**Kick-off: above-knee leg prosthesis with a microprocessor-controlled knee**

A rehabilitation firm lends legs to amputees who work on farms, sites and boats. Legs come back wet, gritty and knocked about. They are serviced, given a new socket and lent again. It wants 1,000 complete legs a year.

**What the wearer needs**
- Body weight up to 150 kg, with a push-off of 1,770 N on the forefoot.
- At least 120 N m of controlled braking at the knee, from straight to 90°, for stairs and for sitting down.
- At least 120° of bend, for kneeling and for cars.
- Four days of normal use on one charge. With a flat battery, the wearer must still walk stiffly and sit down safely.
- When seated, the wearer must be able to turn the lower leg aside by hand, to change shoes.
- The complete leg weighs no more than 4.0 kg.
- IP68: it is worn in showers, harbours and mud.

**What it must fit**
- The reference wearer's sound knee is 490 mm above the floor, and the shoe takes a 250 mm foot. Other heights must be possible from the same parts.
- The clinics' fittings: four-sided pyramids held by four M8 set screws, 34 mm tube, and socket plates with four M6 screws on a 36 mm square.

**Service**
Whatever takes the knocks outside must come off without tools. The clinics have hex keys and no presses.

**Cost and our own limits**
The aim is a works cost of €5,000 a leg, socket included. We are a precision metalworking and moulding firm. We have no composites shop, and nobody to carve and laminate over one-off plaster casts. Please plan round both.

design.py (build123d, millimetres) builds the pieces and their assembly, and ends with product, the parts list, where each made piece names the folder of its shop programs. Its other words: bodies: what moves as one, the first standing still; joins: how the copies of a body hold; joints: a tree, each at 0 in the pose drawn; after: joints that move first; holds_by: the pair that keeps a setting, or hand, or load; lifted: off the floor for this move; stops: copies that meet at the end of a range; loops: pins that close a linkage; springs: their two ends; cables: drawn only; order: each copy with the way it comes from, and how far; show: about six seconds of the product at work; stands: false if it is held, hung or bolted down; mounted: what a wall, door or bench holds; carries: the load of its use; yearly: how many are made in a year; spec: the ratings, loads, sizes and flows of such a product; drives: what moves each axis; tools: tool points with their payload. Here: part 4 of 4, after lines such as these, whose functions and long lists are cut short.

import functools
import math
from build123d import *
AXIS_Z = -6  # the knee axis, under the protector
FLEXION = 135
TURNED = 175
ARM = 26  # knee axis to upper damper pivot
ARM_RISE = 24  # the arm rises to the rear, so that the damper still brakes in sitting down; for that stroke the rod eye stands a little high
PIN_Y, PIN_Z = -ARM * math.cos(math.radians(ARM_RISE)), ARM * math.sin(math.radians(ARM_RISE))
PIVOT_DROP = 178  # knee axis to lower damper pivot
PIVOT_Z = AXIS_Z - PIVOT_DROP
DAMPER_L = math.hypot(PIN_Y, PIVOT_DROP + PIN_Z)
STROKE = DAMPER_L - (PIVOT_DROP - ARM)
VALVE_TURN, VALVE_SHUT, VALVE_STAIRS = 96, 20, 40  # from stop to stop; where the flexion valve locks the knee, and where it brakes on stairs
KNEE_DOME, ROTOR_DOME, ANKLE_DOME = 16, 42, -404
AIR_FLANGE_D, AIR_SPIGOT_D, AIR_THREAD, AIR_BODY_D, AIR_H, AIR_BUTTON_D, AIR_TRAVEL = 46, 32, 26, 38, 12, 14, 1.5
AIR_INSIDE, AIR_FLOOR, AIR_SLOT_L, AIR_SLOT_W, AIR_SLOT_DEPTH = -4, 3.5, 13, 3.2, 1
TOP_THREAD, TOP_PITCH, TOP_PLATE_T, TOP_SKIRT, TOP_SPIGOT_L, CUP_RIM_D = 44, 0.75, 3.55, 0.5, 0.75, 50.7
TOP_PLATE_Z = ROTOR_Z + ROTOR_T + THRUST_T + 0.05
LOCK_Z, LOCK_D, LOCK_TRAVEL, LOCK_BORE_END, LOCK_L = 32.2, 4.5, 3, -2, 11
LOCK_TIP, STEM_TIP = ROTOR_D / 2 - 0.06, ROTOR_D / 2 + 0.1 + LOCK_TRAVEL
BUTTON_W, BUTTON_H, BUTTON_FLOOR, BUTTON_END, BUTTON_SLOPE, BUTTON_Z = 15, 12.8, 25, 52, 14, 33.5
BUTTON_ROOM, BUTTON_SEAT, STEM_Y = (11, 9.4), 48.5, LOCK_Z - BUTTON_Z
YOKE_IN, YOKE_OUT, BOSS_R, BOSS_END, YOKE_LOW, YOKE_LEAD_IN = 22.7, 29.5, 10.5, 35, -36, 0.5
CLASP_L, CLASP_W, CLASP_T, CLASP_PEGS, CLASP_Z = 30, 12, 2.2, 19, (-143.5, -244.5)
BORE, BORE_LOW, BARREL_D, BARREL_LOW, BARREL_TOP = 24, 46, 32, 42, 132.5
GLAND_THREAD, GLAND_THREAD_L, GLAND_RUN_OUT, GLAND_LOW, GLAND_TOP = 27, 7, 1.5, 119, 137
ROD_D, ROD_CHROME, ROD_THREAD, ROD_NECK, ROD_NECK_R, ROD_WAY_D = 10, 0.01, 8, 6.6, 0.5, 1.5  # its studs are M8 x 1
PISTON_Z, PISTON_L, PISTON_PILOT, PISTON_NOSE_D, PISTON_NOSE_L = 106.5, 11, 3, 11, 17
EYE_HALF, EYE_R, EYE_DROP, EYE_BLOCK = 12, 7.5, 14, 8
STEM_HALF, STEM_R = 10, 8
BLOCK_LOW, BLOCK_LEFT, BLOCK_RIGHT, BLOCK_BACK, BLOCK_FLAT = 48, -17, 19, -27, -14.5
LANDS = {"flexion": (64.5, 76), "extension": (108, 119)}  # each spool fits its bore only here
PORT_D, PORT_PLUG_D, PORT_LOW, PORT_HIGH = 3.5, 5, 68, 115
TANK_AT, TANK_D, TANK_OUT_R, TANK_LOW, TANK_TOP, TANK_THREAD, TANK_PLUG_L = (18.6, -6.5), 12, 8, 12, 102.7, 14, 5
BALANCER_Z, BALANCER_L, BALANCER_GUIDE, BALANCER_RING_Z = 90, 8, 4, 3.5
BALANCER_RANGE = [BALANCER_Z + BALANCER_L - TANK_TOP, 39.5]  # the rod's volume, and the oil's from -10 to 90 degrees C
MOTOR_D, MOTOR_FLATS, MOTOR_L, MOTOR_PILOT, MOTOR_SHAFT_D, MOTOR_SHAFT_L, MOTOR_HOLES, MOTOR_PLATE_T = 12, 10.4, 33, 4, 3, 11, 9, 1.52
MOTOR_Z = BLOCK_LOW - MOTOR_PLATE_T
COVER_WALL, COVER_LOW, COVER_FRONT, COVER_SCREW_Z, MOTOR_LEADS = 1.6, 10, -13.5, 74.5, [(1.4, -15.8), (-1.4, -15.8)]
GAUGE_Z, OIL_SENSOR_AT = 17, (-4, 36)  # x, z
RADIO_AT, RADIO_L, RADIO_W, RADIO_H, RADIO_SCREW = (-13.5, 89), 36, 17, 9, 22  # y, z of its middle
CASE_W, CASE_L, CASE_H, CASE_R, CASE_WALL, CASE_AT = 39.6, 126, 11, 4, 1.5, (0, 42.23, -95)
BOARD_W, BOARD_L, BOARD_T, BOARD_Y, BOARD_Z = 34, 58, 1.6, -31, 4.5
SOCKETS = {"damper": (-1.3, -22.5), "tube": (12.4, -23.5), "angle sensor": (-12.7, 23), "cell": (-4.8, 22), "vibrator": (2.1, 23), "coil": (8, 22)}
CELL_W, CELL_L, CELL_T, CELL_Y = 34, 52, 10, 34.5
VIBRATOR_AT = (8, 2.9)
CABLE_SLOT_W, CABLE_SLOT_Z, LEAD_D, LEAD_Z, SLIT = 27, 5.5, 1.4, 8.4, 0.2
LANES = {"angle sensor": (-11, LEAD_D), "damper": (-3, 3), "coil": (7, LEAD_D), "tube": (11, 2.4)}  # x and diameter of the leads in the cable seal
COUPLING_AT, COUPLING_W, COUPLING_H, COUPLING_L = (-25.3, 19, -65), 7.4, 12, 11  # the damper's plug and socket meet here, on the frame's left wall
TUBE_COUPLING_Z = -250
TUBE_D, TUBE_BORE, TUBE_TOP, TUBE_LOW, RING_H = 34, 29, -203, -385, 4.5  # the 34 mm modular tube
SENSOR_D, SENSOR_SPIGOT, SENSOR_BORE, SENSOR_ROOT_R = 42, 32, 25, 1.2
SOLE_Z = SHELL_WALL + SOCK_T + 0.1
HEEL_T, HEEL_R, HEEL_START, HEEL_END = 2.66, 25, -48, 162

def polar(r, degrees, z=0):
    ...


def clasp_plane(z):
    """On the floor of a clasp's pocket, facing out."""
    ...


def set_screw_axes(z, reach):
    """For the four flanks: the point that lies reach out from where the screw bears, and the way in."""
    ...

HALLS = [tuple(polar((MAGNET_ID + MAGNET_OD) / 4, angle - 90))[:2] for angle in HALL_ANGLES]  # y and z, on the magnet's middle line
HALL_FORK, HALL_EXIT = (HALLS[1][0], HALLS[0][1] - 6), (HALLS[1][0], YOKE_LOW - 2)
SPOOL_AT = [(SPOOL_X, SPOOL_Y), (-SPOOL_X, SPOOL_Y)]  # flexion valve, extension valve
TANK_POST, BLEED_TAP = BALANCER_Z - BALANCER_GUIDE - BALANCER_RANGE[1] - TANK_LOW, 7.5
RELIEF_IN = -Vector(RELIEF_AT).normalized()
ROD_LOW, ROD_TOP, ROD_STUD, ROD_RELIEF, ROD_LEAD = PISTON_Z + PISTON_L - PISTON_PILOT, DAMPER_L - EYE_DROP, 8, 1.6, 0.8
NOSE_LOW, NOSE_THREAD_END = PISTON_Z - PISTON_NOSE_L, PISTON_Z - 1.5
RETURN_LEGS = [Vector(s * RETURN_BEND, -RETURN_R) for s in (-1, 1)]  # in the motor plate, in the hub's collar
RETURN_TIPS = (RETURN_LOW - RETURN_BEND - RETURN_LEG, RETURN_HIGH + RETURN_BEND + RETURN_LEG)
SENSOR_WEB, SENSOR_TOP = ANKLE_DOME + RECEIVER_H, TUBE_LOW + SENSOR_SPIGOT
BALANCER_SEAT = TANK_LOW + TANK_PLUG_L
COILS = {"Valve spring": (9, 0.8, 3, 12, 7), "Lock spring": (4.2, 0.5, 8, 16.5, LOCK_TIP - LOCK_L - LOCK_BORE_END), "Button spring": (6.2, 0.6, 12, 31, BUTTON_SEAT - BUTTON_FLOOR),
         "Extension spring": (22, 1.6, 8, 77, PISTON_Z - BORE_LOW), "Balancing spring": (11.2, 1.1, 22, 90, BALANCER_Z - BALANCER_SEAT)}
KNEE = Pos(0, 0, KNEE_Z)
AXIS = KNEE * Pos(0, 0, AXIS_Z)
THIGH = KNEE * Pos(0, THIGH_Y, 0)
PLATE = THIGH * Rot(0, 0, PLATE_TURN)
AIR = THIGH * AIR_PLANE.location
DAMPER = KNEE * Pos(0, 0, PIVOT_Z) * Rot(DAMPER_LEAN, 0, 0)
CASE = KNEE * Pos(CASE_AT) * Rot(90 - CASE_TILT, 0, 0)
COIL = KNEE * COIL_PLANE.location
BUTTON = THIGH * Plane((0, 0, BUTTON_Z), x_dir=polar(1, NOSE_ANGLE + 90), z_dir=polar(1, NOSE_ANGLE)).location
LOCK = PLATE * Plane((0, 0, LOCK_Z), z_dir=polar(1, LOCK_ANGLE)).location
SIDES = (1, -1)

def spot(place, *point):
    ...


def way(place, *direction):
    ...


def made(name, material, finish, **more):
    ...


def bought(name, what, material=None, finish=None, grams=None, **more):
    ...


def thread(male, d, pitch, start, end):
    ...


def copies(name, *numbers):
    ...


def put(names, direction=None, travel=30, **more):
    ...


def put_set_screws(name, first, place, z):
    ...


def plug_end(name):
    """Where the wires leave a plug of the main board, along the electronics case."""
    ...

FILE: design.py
def lead(name, *onward):
    """From its plug on the main board, out through the cable seal, and on."""
    (x, y), (lane, d) = SOCKETS[name], LANES[name]
    down, seal = way(CASE, 0, -1, 0), [(lane, CASE_WALL - CASE_L / 2, LEAD_Z), (lane, -CASE_L / 2 - 1, LEAD_Z)]
    start = plug_end(name)
    if y < 0:
        inside = [["shin", spot(CASE, x, start, LEAD_Z - 0.6), down]]
    else:  # it turns back above the parts
        over = [((x, start, LEAD_Z - 0.6), (0, 1, 0)), (((x + lane) / 2, start + 3.5, LEAD_Z + 1), (lane - x, 0, 3)), ((lane, start, CASE_H), (0, -1, 0)), ((lane, BOARD_Y - 18, CASE_H), (0, -1, 0))]
        inside = [["shin", spot(CASE, *point), way(CASE, *Vector(along).normalized())] for point, along in over]
    return {"d": d, "finish": "black rubber", "through": [*inside, *(["shin", spot(CASE, *point), down] for point in seal), *onward]}


def damper_lead(lane, *onward):
    """From the damper's plug down the frame's left wall; it crosses to the damper by the lower pivot, where that hardly moves."""
    x, y, z = Vector(COUPLING_AT) + (0, 1.8 * lane - COUPLING_L + 1.5, -COUPLING_H / 2)
    return {"d": LEAD_D, "finish": "black rubber", "through": [on_shin((x, y, z), DOWN), on_shin((x, y, PIVOT_Z + 30), DOWN), *onward]}


def on_shin(point, direction):
    return ["shin", spot(KNEE, *Vector(point)), list(Vector(direction).normalized())]


def in_cheek(at, direction):
    """In the groove of the yoke's left cheek."""
    return on_shin(Vector(1 - YOKE_OUT, *at) + (0, 0, AXIS_Z), direction)


def on_damper(point, direction):
    return ["damper", spot(DAMPER, *point), way(DAMPER, *Vector(direction).normalized())]


def bend(angle):
    """The knee, and the balancing piston where the rod's volume sends it."""
    crank = polar(ARM, angle - ARM_RISE)
    return {"knee": angle, "balancing piston": (DAMPER_L - math.hypot(crank.X, PIVOT_DROP - crank.Y)) * (ROD_D / TANK_D) ** 2}


def spare_turns(top, low, turns):
    """The tube's lead lies in loose turns on both sides of its coupling, which is mated in the open, under the clamp."""
    at, count = (lambda t: polar(10 * math.sin(math.pi * t), 360 * turns * t, top + (low - top) * t)), 6 * turns
    return [on_shin(at(k / count), at(k / count + 0.001) - at(k / count - 0.001)) for k in range(count + 1)]


def short_lead(place, start, end, d=1.2):
    along = way(place, *(Vector(end) - Vector(start)).normalized())
    return {"d": d, "finish": "red rubber", "through": [["shin", spot(place, *start), along], ["shin", spot(place, *end), along]]}


ALU, HARD_ALU, STAINLESS, HARD_STEEL, SPRING = "aluminium 6061-T6", "aluminium 7075-T6", "stainless steel 316", "stainless steel 420", "stainless steel 304"
CAST_ALU, BEARING_STEEL, TITANIUM = "aluminium A356", "bearing steel 100Cr6", "titanium grade 5"
OLIVE, GREY, BLACK = "#8f8c6c anodised aluminium", "#8e9191 titanium", "#1f1f22 plastic"
MOTOR = "coreless gear motor 12 mm, 3 V, planetary 64:1 on ball bearings, 190 rpm, with encoder"
NEEDLE = "drawn cup needle bearing HN1210, full complement, 12 x 16 x 10"
UP, DOWN, RIGHT, LEFT = (0, 0, 1), (0, 0, -1), (1, 0, 0), (-1, 0, 0)
ROD_UP, ROD_DOWN, REAR = way(DAMPER, 0, 0, 1), way(DAMPER, 0, 0, -1), way(DAMPER, 0, -1, 0)
AIR_OUT, AIR_IN, CASE_OUT, COIL_OUT, COIL_IN = way(AIR, 0, 0, 1), way(AIR, 0, 0, -1), way(CASE, 0, 0, 1), way(COIL, 0, 0, 1), way(COIL, 0, 0, -1)

product = {
    "name": "Microprocessor knee leg prosthesis",
    "yearly": 1000,
    "pieces": {
        **made("Socket", "PA12", "#111113 plastic"), **made("Liner", "silicone", "#b9bcc0 plastic"),
        **made("Valve seat", ALU, "aluminium", threads=[thread(False, AIR_THREAD, 1, 0.8, AIR_INSIDE)]), **made("Valve body", "acetal (POM)", "white plastic", threads=[thread(True, AIR_THREAD, 1, AIR_INSIDE, 0)]),
        **made("Valve button", STAINLESS, "stainless steel", threads=[thread(True, 3, 0.5, AIR_INSIDE, -1)]), **made("Valve poppet", STAINLESS, "stainless steel", threads=[thread(False, 3, 0.5, AIR_INSIDE, -0.1)]),
        **made("Anchor", ALU, "aluminium"), **made("Spacer plate", ALU, "aluminium"), **made("Socket adapter", TITANIUM, "#6f6d6a titanium"),
        **made("Rotor", HARD_STEEL, "stainless steel"), **made("Rotator cup", TITANIUM, GREY, threads=[thread(False, TOP_THREAD, TOP_PITCH, TOP_PLATE_Z + TOP_PLATE_T, TOP_PLATE_Z + TOP_SPIGOT_L - 0.2)]),
        **made("Top plate", TITANIUM, GREY, threads=[thread(True, TOP_THREAD, TOP_PITCH, TOP_SPIGOT_L, TOP_PLATE_T)]), **made("Rotor washer", "phosphor bronze", "bronze"),
        **made("Lock pin", HARD_STEEL, "stainless steel"), **made("Release button", "acetal (POM)", "#48474c plastic"),
        **made("Knee head", HARD_STEEL, "stainless steel"), **made("Flexion stop", "rubber NBR", "#35353a plastic"), **made("Main shaft", BEARING_STEEL, "bright steel"),
        **made("Upper pin", HARD_STEEL, "stainless steel"), **made("Lower pin", HARD_STEEL, "stainless steel"), **made("Pivot sleeve", HARD_ALU, "#2a2a2c anodised aluminium"),
        **made("Thrust washer", "acetal (POM)", "white plastic"), **made("Bearing cap", "PC-ABS", BLACK), **made("Yoke", HARD_ALU, "#2a2a2c anodised aluminium"), **made("Extension pad", "TPU", "black rubber"),
        **made("Frame", CAST_ALU, "#121214 paint"), **made("Yoke pin", HARD_ALU, "#2a2a2c anodised aluminium"), **made("Tube clamp", HARD_ALU, "#2a2a2c anodised aluminium"),
        **made("Cylinder", HARD_ALU, "#a9a585 anodised aluminium", threads=[thread(False, GLAND_THREAD, 1, BARREL_TOP, BARREL_TOP - GLAND_THREAD_L), thread(False, TANK_THREAD, 1, (*TANK_AT, TANK_LOW), (*TANK_AT, BALANCER_SEAT + 0.5)),
                                                                                 thread(False, 3, 0.5, (0, BLOCK_BACK, COVER_SCREW_Z), (0, BLOCK_BACK + 7.5, COVER_SCREW_Z))]),
        **made("Gland", STAINLESS, "stainless steel", threads=[thread(True, GLAND_THREAD, 1, BARREL_TOP - GLAND_THREAD_L + 0.5, BARREL_TOP - 2)]), **made("Rod guide", "phosphor bronze", "bronze"),
        **made("Piston rod", HARD_STEEL, "chrome", threads=[thread(True, ROD_THREAD, 1, ROD_LOW - ROD_STUD, ROD_LOW - ROD_RELIEF), thread(True, ROD_THREAD, 1, ROD_TOP + ROD_STUD, ROD_TOP + ROD_RELIEF)]),
        **made("Piston", "phosphor bronze", "bronze", threads=[thread(False, ROD_THREAD, 1, ROD_LOW, NOSE_THREAD_END)]), **made("Rod eye", HARD_ALU, "aluminium", threads=[thread(False, ROD_THREAD, 1, -EYE_DROP, -5)]),
        **made("Flexion spool", HARD_STEEL, "stainless steel"), **made("Extension spool", HARD_STEEL, "stainless steel"), **made("Spool gland", "phosphor bronze", "bronze"), **made("Valve hub", STAINLESS, "stainless steel"),
        **made("Balancing piston", "acetal (POM)", "white plastic", threads=[thread(False, 3, 0.5, -BALANCER_GUIDE, BLEED_TAP - BALANCER_GUIDE)]),
        **made("Balancing plug", STAINLESS, "stainless steel", threads=[thread(True, TANK_THREAD, 1, TANK_PLUG_L, 0)]), **made("Motor plate", ALU, "aluminium"), **made("Return spring", SPRING, "stainless steel"),
        **made("Motor cover", "PC-ABS", "#3e3e3f plastic"), **made("Motor grommet", "rubber NBR", "black rubber"), **made("Finned plate", ALU, "#808285 anodised aluminium"), **made("Radio cover", "PC-ABS", "#c3ccc3 plastic"),
        **made("Electronics case", "PC-ABS", BLACK), **made("Electronics lid", "aluminium 5052-H32", "#2a2a2c anodised aluminium"), **made("Main board", "FR4", "green plastic"),
        **made("Lid gasket", "foam", "black rubber"), **made("Cable seal", "rubber NBR", "black rubber"), **made("Cell pad", "foam", "#55565a plastic"),
        **made("Charging base", "PC-ABS", BLACK), **made("Charging cap", "PC-ABS", BLACK),
        **made("Protector right", "TPU", "#29292d plastic"), **made("Protector left", "TPU", "#29292d plastic"), **made("Clasp", "acetal (POM)", "#d3d6d5 plastic"),
        **made("Tube", HARD_ALU, OLIVE), **made("Tube ring", "acetal (POM)", "black plastic"), **made("Tube receiver", TITANIUM, "polished titanium"),
        **made("Foot adapter", HARD_STEEL, "stainless steel"), **made("Forefoot spring", HARD_STEEL, "#1c1c1e paint"), **made("Heel spring", HARD_STEEL, "#1c1c1e paint"),
        **made("Heel wedge", "rubber NBR", "black rubber"), **made("Foot shell", "rubber EPDM", "#c8935c plastic"), **made("Shell rim", "rubber EPDM", "#d8ab8a plastic"),
        **{name: piece for spring in COILS for name, piece in made(spring, SPRING, "stainless steel").items()},
        # Screws, top plate, gland, plug and rod studs go in with medium thread locker, but not the thumb screw, which must come out by hand; the anchor screws are bedded in sealant, since the socket holds by suction, and so is the shaft screw, to keep water from the needles.
        **{name: {"bought": size, "finish": "stainless steel", "material": "stainless steel A4"} for name, size in {
            "Anchor screw": "ISO10642 M6x30", "Long set screw": "ISO4026 M8x14", "Short set screw": "ISO4026 M8x12", "Shaft screw": "ISO4026 M3x4", "Pin screw": "ISO7380 M5x6", "Stop screw": "ISO4762 M3x8",
            "Yoke screw": "ISO10642 M4x8", "Pinch screw": "ISO4762 M5x16", "Hub screw": "ISO4026 M2x3", "Plate dowel": "ISO2338 2x5", "Motor screw": "ISO10642 M1.6x3", "Motor plate screw": "ISO4762 M2x6",
            "Radio screw": "ISO7380 M2.5x6", "Board screw": "ISO4762 M2x4", "Lid screw": "ISO4762 M2x4", "Ankle bolt": "ISO4762 M8x14", "Spring bolt": "ISO10642 M4x16", "Spring nut": "ISO10511 M4"}.items()},
        **{name: {"bought": f"ORING {size}", "material": "rubber NBR"} for name, size in {"Valve body ring": "26x1.5", "Poppet ring": "7x1.5", "Gland ring": "22x1.5", "Balancing ring": "9x1.5", "Spool ring": "3x1", "Bearing ring": "17x1.5"}.items()},
        **bought("Charger magnet", "MAGNET 12x3"), **bought("Board insert", "INSERT M2x3"), **bought("Lid insert", "INSERT M2x3"), **bought("Stop spacer", "aluminium round spacer M3 x 3, plain, outside 6", "aluminium", "aluminium", 0.16),
        **bought("Button pin", "slotted spring pin ISO 8752 2 x 14", "stainless spring steel", "stainless steel", 0.2), **bought("Valve pin", "slotted spring pin ISO 8752 1.5 x 4", "stainless spring steel", "stainless steel", 0.04),
        **bought("Bleed screw", "sealing screw M3 x 6, pan head with O-ring", "stainless steel A4", "stainless steel", 0.7, threads=[thread(True, 3, 0.5, 0, -6)]),
        **bought("Thumb screw", "knurled thumb screw M3 x 10, flat head 12 x 2.5", "stainless steel A4", "stainless steel", 2.8, threads=[thread(True, 3, 0.5, 0, -10)]),
        **bought("Needle cup", NEEDLE, "case-hardened sheet steel", "bright steel", 2.53), **bought("Needles", NEEDLE, "bearing steel 100Cr6", "bright steel", 3.3),
        **bought("Pivot bush", "wrapped composite bush 8 x 10 x 10, bronze-backed", "bronze strip with PTFE lining", "bronze", 2.3),
        **bought("Rod seal", "hydraulic rod seal 10 x 18 x 5, polyurethane u-cup, 400 bar", "polyurethane 93 shore a", "blue", 0.84), **bought("Wiper", "rod wiper 10 x 16 x 3, in a steel case", "rubber NBR", "black rubber", 1),
        **bought("Back-up ring", "back-up ring 22.6 x 25 x 1, scarf-cut, for an O-ring of 1.5", "PTFE", "white plastic", 0.2),
        **bought("Piston ring", "double-acting piston seal 24 x 19.1 x 2.2, PTFE-bronze glide ring on an O-ring, 400 bar", "rubber NBR under PTFE", "bronze", 0.6),
        **bought("Check valve", "insert check valve 5 mm, 280 bar", "stainless steel", "stainless steel", 0.5), **bought("Relief valve", "insert pressure relief valve 5 mm, opens at 250 bar", "stainless steel", "stainless steel", 1),
        **bought("Vent valve", "insert check valve for air 3.5 mm, silicone duckbill, opens at 15 mbar", "silicone in a sleeve of PP", "white plastic", 0.04),
        **bought("Port plug", "short expander plug 5 mm, 350 bar", "stainless steel", "stainless steel", 0.5), **bought("Gallery plug", "short expander plug 4 mm, 350 bar", "stainless steel", "stainless steel", 0.3),
        **bought("Valve motor", MOTOR, "steel", "zinc steel", 15.5, threads=[thread(False, 1.6, 0.35, (s * MOTOR_HOLES / 2, 0, 0), (s * MOTOR_HOLES / 2, 0, -1.5)) for s in SIDES]),
        **bought("Valve motor shaft", MOTOR, "steel", "steel", 0.8),
        **bought("Angle magnet", "encoder arc magnet 31 x 23 x 1.5, 210 degrees, magnetised axially, sine of 4 poles a turn, 0.65 T", "bonded neodymium, epoxy coated", "black plastic", 1.8),
        **bought("Angle sensor", "linear Hall sensor 3 V, 170 mT, ratiometric, potted, 5 mm", "epoxy", "black plastic", 0.2),
        **bought("Oil sensor", "NTC thermistor 10 kOhm, potted", "epoxy", "black plastic", 0.1), **bought("Moment gauge", "strain gauge full bridge 1 kOhm, potted", "epoxy", "#c98a2b plastic", 0.2), **bought("Tube gauge", "strain gauge half bridge 1 kOhm, potted", "epoxy", "#c98a2b plastic", 0.1),
        **bought("Gauge amplifier", "two-channel strain gauge amplifier 3 V, I2C, potted", "epoxy", "black plastic", 5), **bought("Radio module", "Bluetooth module 3 V, UART, with antenna, potted", "FR4", "blue plastic", 2),
        **bought("Cell", "lithium pouch cell 103450, 3.7 V, 2 Ah, with protection board and its own thermistor cut-out", "cell in aluminium foil", "aluminium", 35), **bought("Vibrator", "coin vibration motor 8 x 3.4, 3 V", "steel", "steel", 0.9),
        **bought("Charging coil", "wireless charging receiver coil 32 mm on ferrite, 5 V 0.5 A output, potted", "copper", "copper", 7),
        **bought("Tube socket", "sealed keyed cable socket, 4 poles, 9 mm", "PA6", "black plastic", 2), **bought("Tube plug", "sealed keyed cable plug, 4 poles, 9 mm", "PA6", "black plastic", 2),
        **bought("Damper socket", "sealed keyed socket, 15 poles, 1 A", "PA6", "black plastic", 1.5), **bought("Damper plug", "sealed keyed plug, 15 poles, 1 A", "PA6", "black plastic", 1.5),
        **bought("Sock", "knitted foot sock, size 25", "fabric", "black fabric", 15),
    },
    "bodies": {
        "thigh": ["Socket-1"],
        "air button": ["Valve button-1", "Valve poppet-1", "Poppet ring-1"],
        "lock pin": ["Lock pin-1"],
        "button": ["Release button-1"],
        "head": ["Rotator cup-1", "Top plate-1", "Button spring-1", "Knee head-1", "Angle magnet-1", "Main shaft-1", "Shaft screw-1", "Upper pin-1", *copies("Pin screw", 1, 2), *copies("Short set screw", 1, 2, 3, 4),
                 *(c for name in ("Button pin", "Rotor washer", "Flexion stop", "Stop spacer", "Stop screw", "Needles", "Thrust washer", "Bearing ring") for c in copies(name, 1, 2))],
        "shin": [*(f"{name}-1" for name in ("Frame", "Yoke", "Extension pad", "Tube clamp", "Pinch screw", "Electronics case", "Electronics lid", "Lid gasket", "Cable seal", "Cell pad", "Main board", "Cell", "Vibrator", "Charging base", "Charging cap", "Charging coil",
                                            "Charger magnet", "Protector right", "Protector left", "Tube socket", "Tube plug", "Tube", "Tube ring", "Tube receiver", "Gauge amplifier", "Foot adapter", "Forefoot spring", "Heel spring", "Sock",
                                            "Heel wedge", "Foot shell", "Shell rim", "Lower pin", "Damper socket", "Damper plug")),
                 *copies("Yoke pin", 1, 2, 3, 4), *copies("Pin screw", 3, 4), *copies("Board insert", 1, 2, 3), *copies("Board screw", 1, 2, 3), *copies("Lid screw", 1, 2, 3, 4), *copies("Lid insert", 1, 2, 3, 4), *copies("Long set screw", 5, 6, 7, 8),
                 *(c for name in ("Angle sensor", "Yoke screw", "Pivot sleeve", "Needle cup", "Bearing cap", "Clasp", "Tube gauge", "Ankle bolt", "Spring bolt", "Spring nut") for c in copies(name, 1, 2))],
        "damper": [*(f"{name}-1" for name in ("Cylinder", "Gland", "Rod guide", "Rod seal", "Wiper", "Gland ring", "Back-up ring", "Extension spring", "Balancing spring", "Balancing plug", "Motor plate", "Motor cover", "Finned plate", "Thumb screw", "Radio cover",
                                              "Radio module", "Radio screw", "Moment gauge", "Oil sensor", "Motor grommet", "Relief valve")),
                   *copies("Pivot bush", 3, 4), *copies("Port plug", 1, 2, 3, 4, 5), *copies("Gallery plug", 1, 2, 3), *copies("Motor screw", 1, 2, 3, 4),
                   *(c for name in ("Check valve", "Spool gland", "Spool ring", "Valve motor", "Valve pin", "Return spring", "Plate dowel", "Motor plate screw") for c in copies(name, 1, 2))],
        "rod": ["Piston rod-1", "Piston-1", "Piston ring-1", "Relief valve-2", "Rod eye-1", *copies("Pivot bush", 1, 2)],
        "balancer": ["Balancing piston-1", "Balancing ring-1", "Bleed screw-1"],
        "flexion spool": ["Flexion spool-1", "Valve hub-1", "Hub screw-1", "Valve motor shaft-1"],
        "extension spool": ["Extension spool-1", "Valve hub-2", "Hub screw-2", "Valve motor shaft-2"],
    },
    "joins": [
        *([f"{a}-1", f"{b}-1", "glue"] for a, b in (
            ("Valve seat", "Socket"), ("Anchor", "Socket"), ("Angle magnet", "Knee head"), ("Yoke", "Frame"), ("Tube clamp", "Frame"), ("Extension pad", "Yoke"), ("Radio module", "Radio cover"),
            ("Moment gauge", "Cylinder"), ("Electronics case", "Frame"), ("Cable seal", "Electronics case"), ("Lid gasket", "Electronics case"), ("Cell pad", "Electronics lid"), ("Vibrator", "Electronics case"), ("Charging base", "Frame"),
            ("Charging coil", "Charging cap"), ("Charger magnet", "Charging cap"), ("Damper socket", "Frame"), ("Oil sensor", "Cylinder"), ("Tube receiver", "Tube"), ("Gauge amplifier", "Tube receiver"), ("Shell rim", "Foot shell"),
            ("Heel wedge", "Heel spring"), ("Motor grommet", "Motor cover"))),
        *([f"{a}-{n}", f"{b}-1", "glue"] for a, b in (("Tube gauge", "Tube receiver"), ("Pivot sleeve", "Frame"), ("Angle sensor", "Yoke")) for n in (1, 2)), *([f"Stop spacer-{n}", f"Flexion stop-{n}", "glue"] for n in (1, 2)),
        *([pin, other, "glue"] for pin in copies("Yoke pin", 1, 2, 3, 4) for other in ("Yoke-1", "Frame-1")),
        ["Motor cover-1", "Cylinder-1", "glue"], *([f"Bearing cap-{n}", "Yoke-1", "glue"] for n in (1, 2)),  # a soft sealant, which is cut for service
        ["Charging cap-1", "Charging base-1", "weld"], ["Protector right-1", "Protector left-1", "weld"], ["Tube clamp-1", "Tube-1", "clamp"],
        ["Liner-1", "Socket-1", "rests"],  # suction holds it once the limb is in
        *([f"{name} plug-1", f"{name} socket-1", "press"] for name in ("Tube", "Damper")),  # they are plugged in by hand
        *([insert, "Electronics case-1", "press"] for insert in [*copies("Board insert", 1, 2, 3), *copies("Lid insert", 1, 2, 3, 4)]),  # knurled and melted in
        *([f"{pin}-{n}", seat, "press"] for pin, seat in (("Button pin", "Rotator cup-1"), ("Valve pin", "Motor plate-1"), ("Plate dowel", "Cylinder-1"), ("Spool gland", "Cylinder-1")) for n in (1, 2)),
        ["Rod guide-1", "Gland-1", "press"], ["Wiper-1", "Gland-1", "press"], ["Vent valve-1", "Valve body-1", "press"],
        *([f"Needle cup-{n}", "Yoke-1", "press"] for n in (1, 2)), *([f"Pivot bush-{n}", "Rod eye-1" if n < 3 else "Cylinder-1", "press"] for n in (1, 2, 3, 4)),
        *([c, "Cylinder-1", "press"] for c in ["Relief valve-1", *copies("Check valve", 1, 2), *copies("Port plug", 1, 2, 3, 4, 5), *copies("Gallery plug", 1, 2, 3)]),  # they are expanded in place
        ["Relief valve-2", "Piston-1", "press"],
        *([f"Clasp-{n}", f"Protector {side}-1", "snap"] for n in (1, 2) for side in ("right", "left")),
    ],
    "joints": [
        # The pin locks it only with the shin pointing forward; elsewhere the wearer's hand holds it
        {"name": "rotation", "type": "hinge", "on": "thigh", "moves": "head", "at": spot(THIGH, 0, 0, LOCK_Z), "axis": UP, "range": [TURNED - 360, TURNED], "holds_by": ["Lock pin-1", "Rotator cup-1"]},
        {"name": "lock", "type": "slide", "on": "thigh", "moves": "lock pin", "at": spot(LOCK, 0, 0, LOCK_TIP), "axis": way(LOCK, 0, 0, 1), "range": [0, STEM_TIP - LOCK_TIP], "after": {"rotation": TURNED}},
        {"name": "release", "type": "slide", "on": "head", "moves": "button", "at": spot(BUTTON, 0, 0, BUTTON_END), "axis": way(BUTTON, 0, 0, -1), "range": [0, LOCK_TRAVEL]},
        {"name": "air valve", "type": "slide", "on": "thigh", "moves": "air button", "at": spot(AIR, 0, 0, AIR_H), "axis": AIR_IN, "range": [0, AIR_TRAVEL]},
        # The socket clears the calf only when the shin points forward. What holds the knee is the oil behind a shut valve
        # Its brake holds 136 N m up to 90 degrees, on stairs and in sitting down; then the relief valve limits it. The damper's dead centre lies at 114, which only kneeling passes.
        # Beyond it the valves change roles; without current the shin then straightens through the bypass.
        {"name": "knee", "type": "hinge", "on": "head", "moves": "shin", "at": spot(AXIS, 0, 0, 0), "axis": LEFT, "range": [0, FLEXION], "after": {"rotation": TURNED}, "lifted": True, "holds_by": "load"},
        {"name": "damper pivot", "type": "hinge", "on": "shin", "moves": "damper", "at": spot(DAMPER, 0, 0, 0), "axis": LEFT},
        {"name": "piston", "type": "slide", "on": "damper", "moves": "rod", "at": spot(DAMPER, 0, 0, ROD_LOW), "axis": ROD_DOWN, "range": [0, STROKE]},
        {"name": "balancing piston", "type": "slide", "on": "damper", "moves": "balancer", "at": spot(DAMPER, *TANK_AT, BALANCER_Z), "axis": ROD_DOWN, "range": BALANCER_RANGE, "holds_by": "load"},
        *({"name": f"{name} valve", "type": "hinge", "on": "damper", "moves": f"{name} spool", "at": spot(DAMPER, *at, BLOCK_LOW), "axis": ROD_UP, "range": [0, VALVE_TURN]} for name, at in zip(LANDS, SPOOL_AT)),
    ],
    "loops": [{"between": ["rod", "head"], "at": spot(AXIS, 0, PIN_Y, PIN_Z), "axis": RIGHT}],
    "stops": [{"joint": "knee", "at": 0, "between": ["Knee head-1", "Extension pad-1"]}, {"joint": "knee", "at": FLEXION, "between": ["Knee head-1", "Yoke-1"]},
              {"joint": "release", "at": 0, "between": ["Release button-1", "Button pin-1"]}, {"joint": "release", "at": LOCK_TRAVEL, "between": ["Release button-1", "Rotator cup-1"]},
              {"joint": "lock", "at": STEM_TIP - LOCK_TIP, "between": ["Lock pin-1", "Release button-1"]}, {"joint": "air valve", "at": AIR_TRAVEL, "between": ["Valve button-1", "Valve body-1"]},
              *({"joint": "balancing piston", "at": at, "between": ["Balancing piston-1", other]} for at, other in zip(BALANCER_RANGE, ("Cylinder-1", "Balancing plug-1"))),
              *({"joint": f"{name} valve", "at": at, "between": [f"Valve hub-{n}", f"Valve pin-{n}"]} for n, name in enumerate(LANDS, 1) for at in (0, VALVE_TURN))],
    # No motor drives the knee: the hip swings it, and these two valves set how hard the damper brakes.
    "drives": [{"joint": f"{name} valve", "by": [f"Valve motor-{n}", f"Valve motor shaft-{n}"], "rated": 0.04, "peak": 0.1, "speed": 1100} for n, name in enumerate(LANDS, 1)],
    "springs": [
        {"copy": "Valve spring-1", "from": ["thigh", spot(AIR, 0, 0, AIR_FLOOR)], "to": ["air button", spot(AIR, 0, 0, 10.5)]},
        {"copy": "Lock spring-1", "from": ["thigh", spot(LOCK, 0, 0, LOCK_BORE_END)], "to": ["lock pin", spot(LOCK, 0, 0, LOCK_TIP - LOCK_L)]},
        {"copy": "Button spring-1", "from": ["head", spot(BUTTON, 0, STEM_Y, BUTTON_FLOOR)], "to": ["button", spot(BUTTON, 0, STEM_Y, BUTTON_SEAT)]},
        {"copy": "Extension spring-1", "from": ["damper", spot(DAMPER, 0, 0, BORE_LOW)], "to": ["rod", spot(DAMPER, 0, 0, PISTON_Z)]},
        {"copy": "Balancing spring-1", "from": ["damper", spot(DAMPER, *TANK_AT, BALANCER_SEAT)], "to": ["balancer", spot(DAMPER, *TANK_AT, BALANCER_Z)]},
        *({"copy": f"Return spring-{n}", **{end: [body, spot(DAMPER, *(Vector(*at, BLOCK_LOW + z) + leg))] for end, body, leg, z in zip(("from", "to"), ("damper", f"{name} spool"), RETURN_LEGS, RETURN_TIPS)}}
          for n, (name, at) in enumerate(zip(LANDS, SPOOL_AT), 1)),
    ],

    # Rails: VBAT 3.7 V from the cell, fused at 1.5 A, for the motors (3 V by pulse width, 0.3 A while they turn, 0.8 A at stall), beeper and vibrator; 3 V, 0.25 A from the board's regulator, for
    # controller and inertial unit; SENSE, the same 3 V behind a switch, 29 mA, for sensors, encoders and radio; 5 V, 0.5 A from the coil, for the charger. An H-bridge drives each motor through its
    # six-core lead, which also brings its encoder back; the count starts at the stop that the return spring holds the hub against. Both angle sensors and the oil sensor: ADC.
    # Moment gauge: bridge amplifier. Tube: I2C. Radio: UART. The damper's leads meet in one plug.
    # At rest the valves give the resistance of stance, so the motors take no current in stance, sitting or lying; SENSE is off while the leg bears no weight and is still, and the inertial unit wakes it.
    # A day takes 310 mAh: 3000 swings of 0.3 J 70, 1.5 hours locked or on stairs 60, 5 hours awake at 35 mA 175, asleep 5. So 85 % of the cell last 5.5 days.
    # There is no stop button: without current, or after the watchdog's reset, the bridges coast and the springs turn both valves home. The knee then bends against the bypass and straightens freely.
    # Each lead is drawn as one cable, with its cores left out, and is bedded in sealant where it passes a grommet
    "cables": [
        lead("damper", on_shin((-14, 24.5, -170), (-1, -0.2, 0)), on_shin((-26.2, 21.5, -152), UP), on_shin((-26.7, 22, -110), UP), on_shin(Vector(COUPLING_AT) + (0, COUPLING_L / 2, -COUPLING_H / 2), UP)),
        damper_lead(0, on_shin((-21.5, 7, PIVOT_Z + 17), (0.7, -0.7, 0)), on_damper((-18.2, -1, 25), (0, -0.4, 1)), on_damper((-19.2, -9, 50), (0, -0.1, 1)), on_damper((-18.8, -10, RADIO_AT[1] - 14), UP)),  # radio
        damper_lead(1, on_shin((-14, 13, PIVOT_Z + 17), (1, -0.2, 0)), on_damper((OIL_SENSOR_AT[0] - 3, STEM_R + 1.5, 24), (0.3, 0, 1)), on_damper((OIL_SENSOR_AT[0], STEM_R + 1, OIL_SENSOR_AT[1] - 4), UP)),
        damper_lead(2, on_shin((-15, 15.5, PIVOT_Z + 15), (1, -0.2, 0)), on_damper((-4, STEM_R + 1.7, GAUGE_Z - 1), (1, -0.3, 0))),
        *(damper_lead(3 + k, on_shin((-14, 17.5 + k, PIVOT_Z + 12 - k), (1, 0.1, -0.6)), on_shin((x - 3, 13, PIVOT_Z - 4), (0.2, -0.6, -1)), on_shin((x - 2, 0, PIVOT_Z - 11), (0, -1, 0)), on_damper((x, y, 8), UP), on_damper((x, y, MOTOR_Z - MOTOR_L + 4), UP))
          for k, (x, y) in enumerate(reversed(MOTOR_LEADS))),
        lead("angle sensor", on_shin((-18, 22, -165.5), (-1, -0.6, 0)), on_shin((-26.9, 8, -150), (0, -0.3, 1)), on_shin((-27.7, 6, -100), UP), on_shin((-28.1, 6, AXIS_Z - 58), UP),
             in_cheek(HALL_EXIT, (0, 0, 1)), in_cheek(HALL_FORK, (0, 0, 1)), in_cheek(HALLS[1], (0.2, 0, 1))),
        {"d": 1, "finish": "black rubber", "through": [in_cheek(at, (0, *(a - b for a, b in zip(HALLS[0], HALL_FORK)))) for at in (HALL_FORK, HALLS[0])]},  # its branch to the first sensor
        lead("coil", on_shin((2, 19, -186), (-0.3, -0.7, -1.2)), on_shin((-6, 0, PIVOT_Z - 13.5), (0, -1, 0)), ["shin", spot(COIL, 0, 0, -9), COIL_OUT], ["shin", spot(COIL, 0, 0, 5), COIL_OUT]),
        lead("tube", on_shin((7, 20, -183), (-0.2, -0.7, -1)), on_shin((2.5, 6, -195), (-0.3, -1, -0.6)), on_shin((0, 0.5, TUBE_TOP + 1), DOWN), *spare_turns(TUBE_TOP - 4, TUBE_COUPLING_Z + 12, 2)),
        {"d": LANES["tube"][1], "finish": "black rubber", "through": spare_turns(TUBE_COUPLING_Z - 20, SENSOR_TOP, 3)},
        *(short_lead(KNEE, (0, s * (SENSOR_BORE / 2 - 1.4), SENSOR_WEB + 13), (0, s * (SENSOR_BORE / 2 - 1.4), SENSOR_TOP - 7), 1) for s in SIDES),
        *(short_lead(CASE, (SOCKETS["cell"][0] + dx, CELL_Y - CELL_L / 2, LEAD_Z - 0.6), (SOCKETS["cell"][0] + dx, plug_end("cell"), LEAD_Z - 0.6)) for dx in (-1, 1)),
        *(short_lead(CASE, (VIBRATOR_AT[0] + dx - 3, VIBRATOR_AT[1], CASE_WALL + 3.6), (SOCKETS["vibrator"][0] + dx, plug_end("vibrator"), LEAD_Z - 0.6), 0.8) for dx in (-0.5, 0.5)),
    ],
    "order": [
        *({"group": f"{name} hub", "steps": [put(f"Valve hub-{n}"), put(f"Hub screw-{n}", way(DAMPER, 0, 1, 0), 10)]} for n, name in enumerate(LANDS, 1)),
        # Each hub slides on with its set screw over the shaft's flat; the key reaches that screw above the spring's last coil.
        {"group": "valve drive", "steps": [
            put("Motor plate-1"), put(copies("Valve pin", 1, 2), ROD_UP, 10), *(put([f"Valve motor-{n}", f"Valve motor shaft-{n}"], ROD_DOWN) for n in (1, 2)),
            put(copies("Motor screw", 1, 2, 3, 4), ROD_UP, 15), put(copies("Return spring", 1, 2), ROD_UP, 15), *(put(f"@{name} hub", ROD_UP, 15) for name in LANDS)]},
        *({"group": f"{name} valve", "steps": [put(f"Spool gland-{n}"), put(f"Spool ring-{n}", ROD_UP, 10), put(f"{name.title()} spool-1", ROD_UP, 10)]} for n, name in enumerate(LANDS, 1)),
        {"group": "gland", "steps": [put("Gland-1"), put("Rod seal-1", ROD_DOWN, 15), put("Rod guide-1", ROD_DOWN, 10), put("Wiper-1", ROD_UP, 10), put("Back-up ring-1", in_place="opened"), put("Gland ring-1", ROD_DOWN, 10)]},
        {"group": "piston", "steps": [put("Piston-1"), put("Relief valve-2", ROD_UP, 30), put("Piston ring-1", in_place="opened")]},
        {"group": "eye", "steps": [put("Rod eye-1"), put("Pivot bush-1", RIGHT, 15), put("Pivot bush-2", LEFT, 15)]},
        {"group": "rod", "steps": [put("Piston rod-1"), put("@gland", ROD_UP, 72), put("@eye", ROD_UP, 15), put("@piston", ROD_DOWN, 15)]},
        {"group": "balancer", "steps": [put("Balancing piston-1"), put("Balancing ring-1", ROD_UP, 10)]},
        {"group": "cover", "steps": [put("Motor cover-1"), put("Motor grommet-1", way(DAMPER, 0, 1, 0), 10)]},
        {"group": "radio", "steps": [put("Radio cover-1"), put("Radio module-1", RIGHT, 15)]},
        {"group": "damper", "steps": [
            put("Cylinder-1"), put("Pivot bush-3", RIGHT, 15), put("Pivot bush-4", LEFT, 15), put(copies("Check valve", 1, 2), REAR, 20), put([*copies("Port plug", 1, 2, 3, 4), "Gallery plug-2"], REAR, 10), put("Gallery plug-1", LEFT, 10),
            put("Relief valve-1", ROD_DOWN, 75), put("Port plug-5", ROD_DOWN, 45), put("Gallery plug-3", way(DAMPER, *-RELIEF_IN), 10), put(copies("Plate dowel", 1, 2), ROD_DOWN, 45),
            # With all plugs and check valves set, both spool bores get their last strokes of the hone, and the block is washed.
            put("@flexion valve", ROD_DOWN, 90), put("@extension valve", ROD_DOWN, 131), put("@valve drive", ROD_DOWN, 75), put(copies("Motor plate screw", 1, 2), ROD_DOWN, 45),
            put("Extension spring-1", ROD_UP, 91), put("@rod", ROD_UP, 50),
            # Upside down and under vacuum, it is now filled with 31 ml of oil through the balancing chamber. The oil is not drawn
            put("@balancer", ROD_DOWN, 96), put("Bleed screw-1", ROD_DOWN, 91), put("Balancing spring-1", ROD_DOWN, 86), put("Balancing plug-1", ROD_DOWN, 50),
            put("@cover", REAR, 20), put("Finned plate-1", REAR, 10), put("Thumb screw-1", REAR, 12), put("@radio", LEFT, 10), put("Radio screw-1", LEFT, 10), put(["Moment gauge-1", "Oil sensor-1"], way(DAMPER, 0, 1, 0), 15)]},
        {"group": "lid", "steps": [put("Electronics lid-1"), put("Cell pad-1", way(CASE, 0, 0, -1), 10)]},
        {"group": "electronics", "steps": [
            put("Electronics case-1"), put([*copies("Board insert", 1, 2, 3), *copies("Lid insert", 1, 2, 3, 4)], CASE_OUT, 15), put(["Main board-1", "Cell-1", "Vibrator-1", "Cable seal-1"], CASE_OUT, 15), put(copies("Board screw", 1, 2, 3), CASE_OUT, 15),
            put("Lid gasket-1", CASE_OUT, 10)]},
        {"group": "charging pad", "steps": [put("Charging cap-1"), put(["Charging coil-1", "Charger magnet-1"], COIL_IN, 15), put("Charging base-1", COIL_IN, 10)]},
        {"group": "yoke", "steps": [put("Yoke-1"), put(["Needle cup-1", "Needles-1"], RIGHT, 15), put(["Needle cup-2", "Needles-2"], LEFT, 15), put("Extension pad-1", UP, 15), put(copies("Angle sensor", 1, 2), LEFT, 15)]},
        {"group": "head", "steps": [put("Knee head-1"), put("Angle magnet-1", LEFT, 10), put(copies("Flexion stop", 1, 2), (0, -0.6, -0.8), 25), put(copies("Stop spacer", 1, 2), DOWN, 20), put(copies("Stop screw", 1, 2), DOWN, 20),
                                    *(put(f"{name}-{n}", side, 10) for n, side in enumerate((RIGHT, LEFT), 1) for name in ("Thrust washer", "Bearing ring"))]},
        {"group": "tube", "steps": [put("Tube receiver-1"), put(copies("Tube gauge", 1, 2), UP, 40), put("Gauge amplifier-1", UP, 10), put("Tube ring-1", UP, 40), put("Tube-1", UP, 40)]},
        {"group": "foot", "steps": [
            put("Forefoot spring-1"), put("Foot adapter-1", UP, 20), put(copies("Ankle bolt", 1, 2), DOWN, 25), put("Heel wedge-1", DOWN, 20), put("Heel spring-1", DOWN, 20), put(copies("Spring bolt", 1, 2), DOWN, 20),
            put(copies("Spring nut", 1, 2), UP, 15), put("Sock-1", in_place="opened"), put("Foot shell-1", in_place="opened"), put("Shell rim-1", UP, 30)]},
        {"group": "rotor", "steps": [put("Rotor-1"), put("Lock spring-1", way(LOCK, 0, 0, 1), 25), put("Lock pin-1", way(LOCK, 0, 0, 1), 25)]},
        {"group": "rotator", "steps": [
            put("Rotator cup-1"), put("Rotor washer-1", UP, 15), put("@rotor", UP, 15), put("Rotor washer-2", UP, 20), put("Top plate-1", UP, 20),
            put("Button spring-1", way(BUTTON, 0, 0, 1), 15), put("Release button-1", way(BUTTON, 0, 0, 1), 32), put(copies("Button pin", 1, 2), UP, 20)]},
        {"group": "air valve", "steps": [put("Valve body-1"), put("Vent valve-1", AIR_IN, 10), put("Valve spring-1", AIR_OUT, 12), put("Valve button-1", AIR_OUT, 20), put("Poppet ring-1", AIR_IN, 10), put("Valve poppet-1", AIR_IN, 10), put("Valve body ring-1", AIR_IN, 10)]},
        {"group": "knee", "steps": [
            # A dummy of the lower pin lies through sleeves and clamp while their adhesive cures, so that all four holes stay in line.
            put("Frame-1"), put("Tube clamp-1", DOWN, 90), put("Pivot sleeve-1", RIGHT, 15), put("Pivot sleeve-2", LEFT, 15),
            put("@charging pad", COIL_OUT, 10), put("@electronics", path=[way(CASE, 0, 0, 3), [0, 0, 175]]), put("Damper socket-1", path=[[15, 0, 0], [0, -80, 0]]), put("Tube socket-1", UP, 280), put("@yoke", UP, 50),
            put([*copies("Yoke pin", 1, 2), "Yoke screw-1"], RIGHT, 15), put([*copies("Yoke pin", 3, 4), "Yoke screw-2"], LEFT, 15),
            # All four outside leads are now plugged into the board and laid in the seal's slits; then the lid closes.
            put("@lid", path=[way(CASE, 0, 0, 55), [0, 0, 30], [0, -60, 0]]), put(copies("Lid screw", 1, 2, 3, 4), CASE_OUT, 15),
            put("@damper", ROD_UP, 205), put("Damper plug-1", path=[[0, -8, 0], [0, 0, 8], [0, -60, 0]]), put("Lower pin-1", RIGHT, 70), put("@head", UP, 45), put("Main shaft-1", RIGHT, 75), put("Shaft screw-1", UP, 15),
            put("Upper pin-1", RIGHT, 60), put(copies("Pin screw", 1, 3), RIGHT, 15), put(copies("Pin screw", 2, 4), LEFT, 15),
            put("Bearing cap-1", RIGHT, 10), put("Bearing cap-2", LEFT, 10)]},
        put("Socket-1"), put("Anchor-1", UP, 260), put("Spacer plate-1", DOWN, 15), put("Socket adapter-1", DOWN, 15), put(copies("Anchor screw", 1, 2, 3, 4), UP, 280), put("Valve seat-1", AIR_OUT, 15), put("@air valve", AIR_OUT, 15),
        *put_set_screws("Long set screw", 1, PLATE, ROTOR_DOME),
        put("@rotator", DOWN, 25, aside={f"Long set screw-{n}": way(PLATE, *along * -2.5) for n, (_, along) in enumerate(set_screw_axes(0, 0), 1)}),  # they are backed off for the pyramid
        put("@knee", DOWN, 25), *put_set_screws("Short set screw", 1, THIGH, KNEE_DOME), put("Tube plug-1", DOWN, 70), put("@tube", DOWN, 70), put("Pinch screw-1", RIGHT, 25),
        put("@foot", DOWN, 25), *put_set_screws("Long set screw", 5, KNEE, ANKLE_DOME), put("Liner-1", UP, 250),
        # The halves are welded beforehand; the soft protector is spread at its rear seam and wrapped round
        put("Protector right-1", RIGHT, 60), put("Protector left-1", LEFT, 60), *(put(f"Clasp-{n}", clasp_plane(z).z_dir, 10) for n, z in enumerate(CLASP_Z, 1)),
    ],
    "show": [
        {"move": {"rotation": TURNED}, "seconds": 1.3}, {"move": {"lock": LOCK_TRAVEL, "flexion valve": VALVE_SHUT}, "seconds": 0.2}, {"move": {"flexion valve": 0}, "seconds": 0.1}, {"move": bend(17), "seconds": 0.4},
        {"move": {**bend(4), "flexion valve": VALVE_TURN}, "seconds": 0.4}, {"move": bend(65), "seconds": 0.6}, {"move": {**bend(4), "flexion valve": VALVE_STAIRS, "extension valve": 70}, "seconds": 0.6},
        {"move": {**bend(FLEXION), "extension valve": 0}, "seconds": 1.4}, {"move": {**bend(0), "flexion valve": 0}, "seconds": 1.1},
    ],
    "tools": [{"on": "Foot shell-1", "at": [0, 0, 0], "payload_kg": 150}],
    "carries": [{"on": ["Heel spring-1"], "newtons": 1500, "way": UP}],  # a wearer of 150 kg
    "stands": False, "mounted": ["Socket-1"],  # the wearer's thigh holds the socket
    # Braking 136 N m takes 135 bar at most from the straight leg to 60 degrees, and 247 bar at 90; both relief valves open at 250. The forefoot bears a push-off of 1.2 times the weight.
    "spec": {"grams": 4000, "volts": 3.7, "ip": 68,
             "loads": [{"in": "Cylinder-1", "bar": 250}, {"on": "Forefoot spring-1", "newtons": 1770, "way": UP, "at": [0, 120, SOLE_Z + HEEL_T]}],
             "flows": [{"of": "oil", "bar": 250, "in": spot(DAMPER, 0, 0, PORT_LOW), "out": spot(DAMPER, 8, 0, GLAND_LOW - 1.5), "open": {"flexion valve": VALVE_TURN}, "shut": {"flexion valve": VALVE_SHUT}, "bore": 1}]},
}
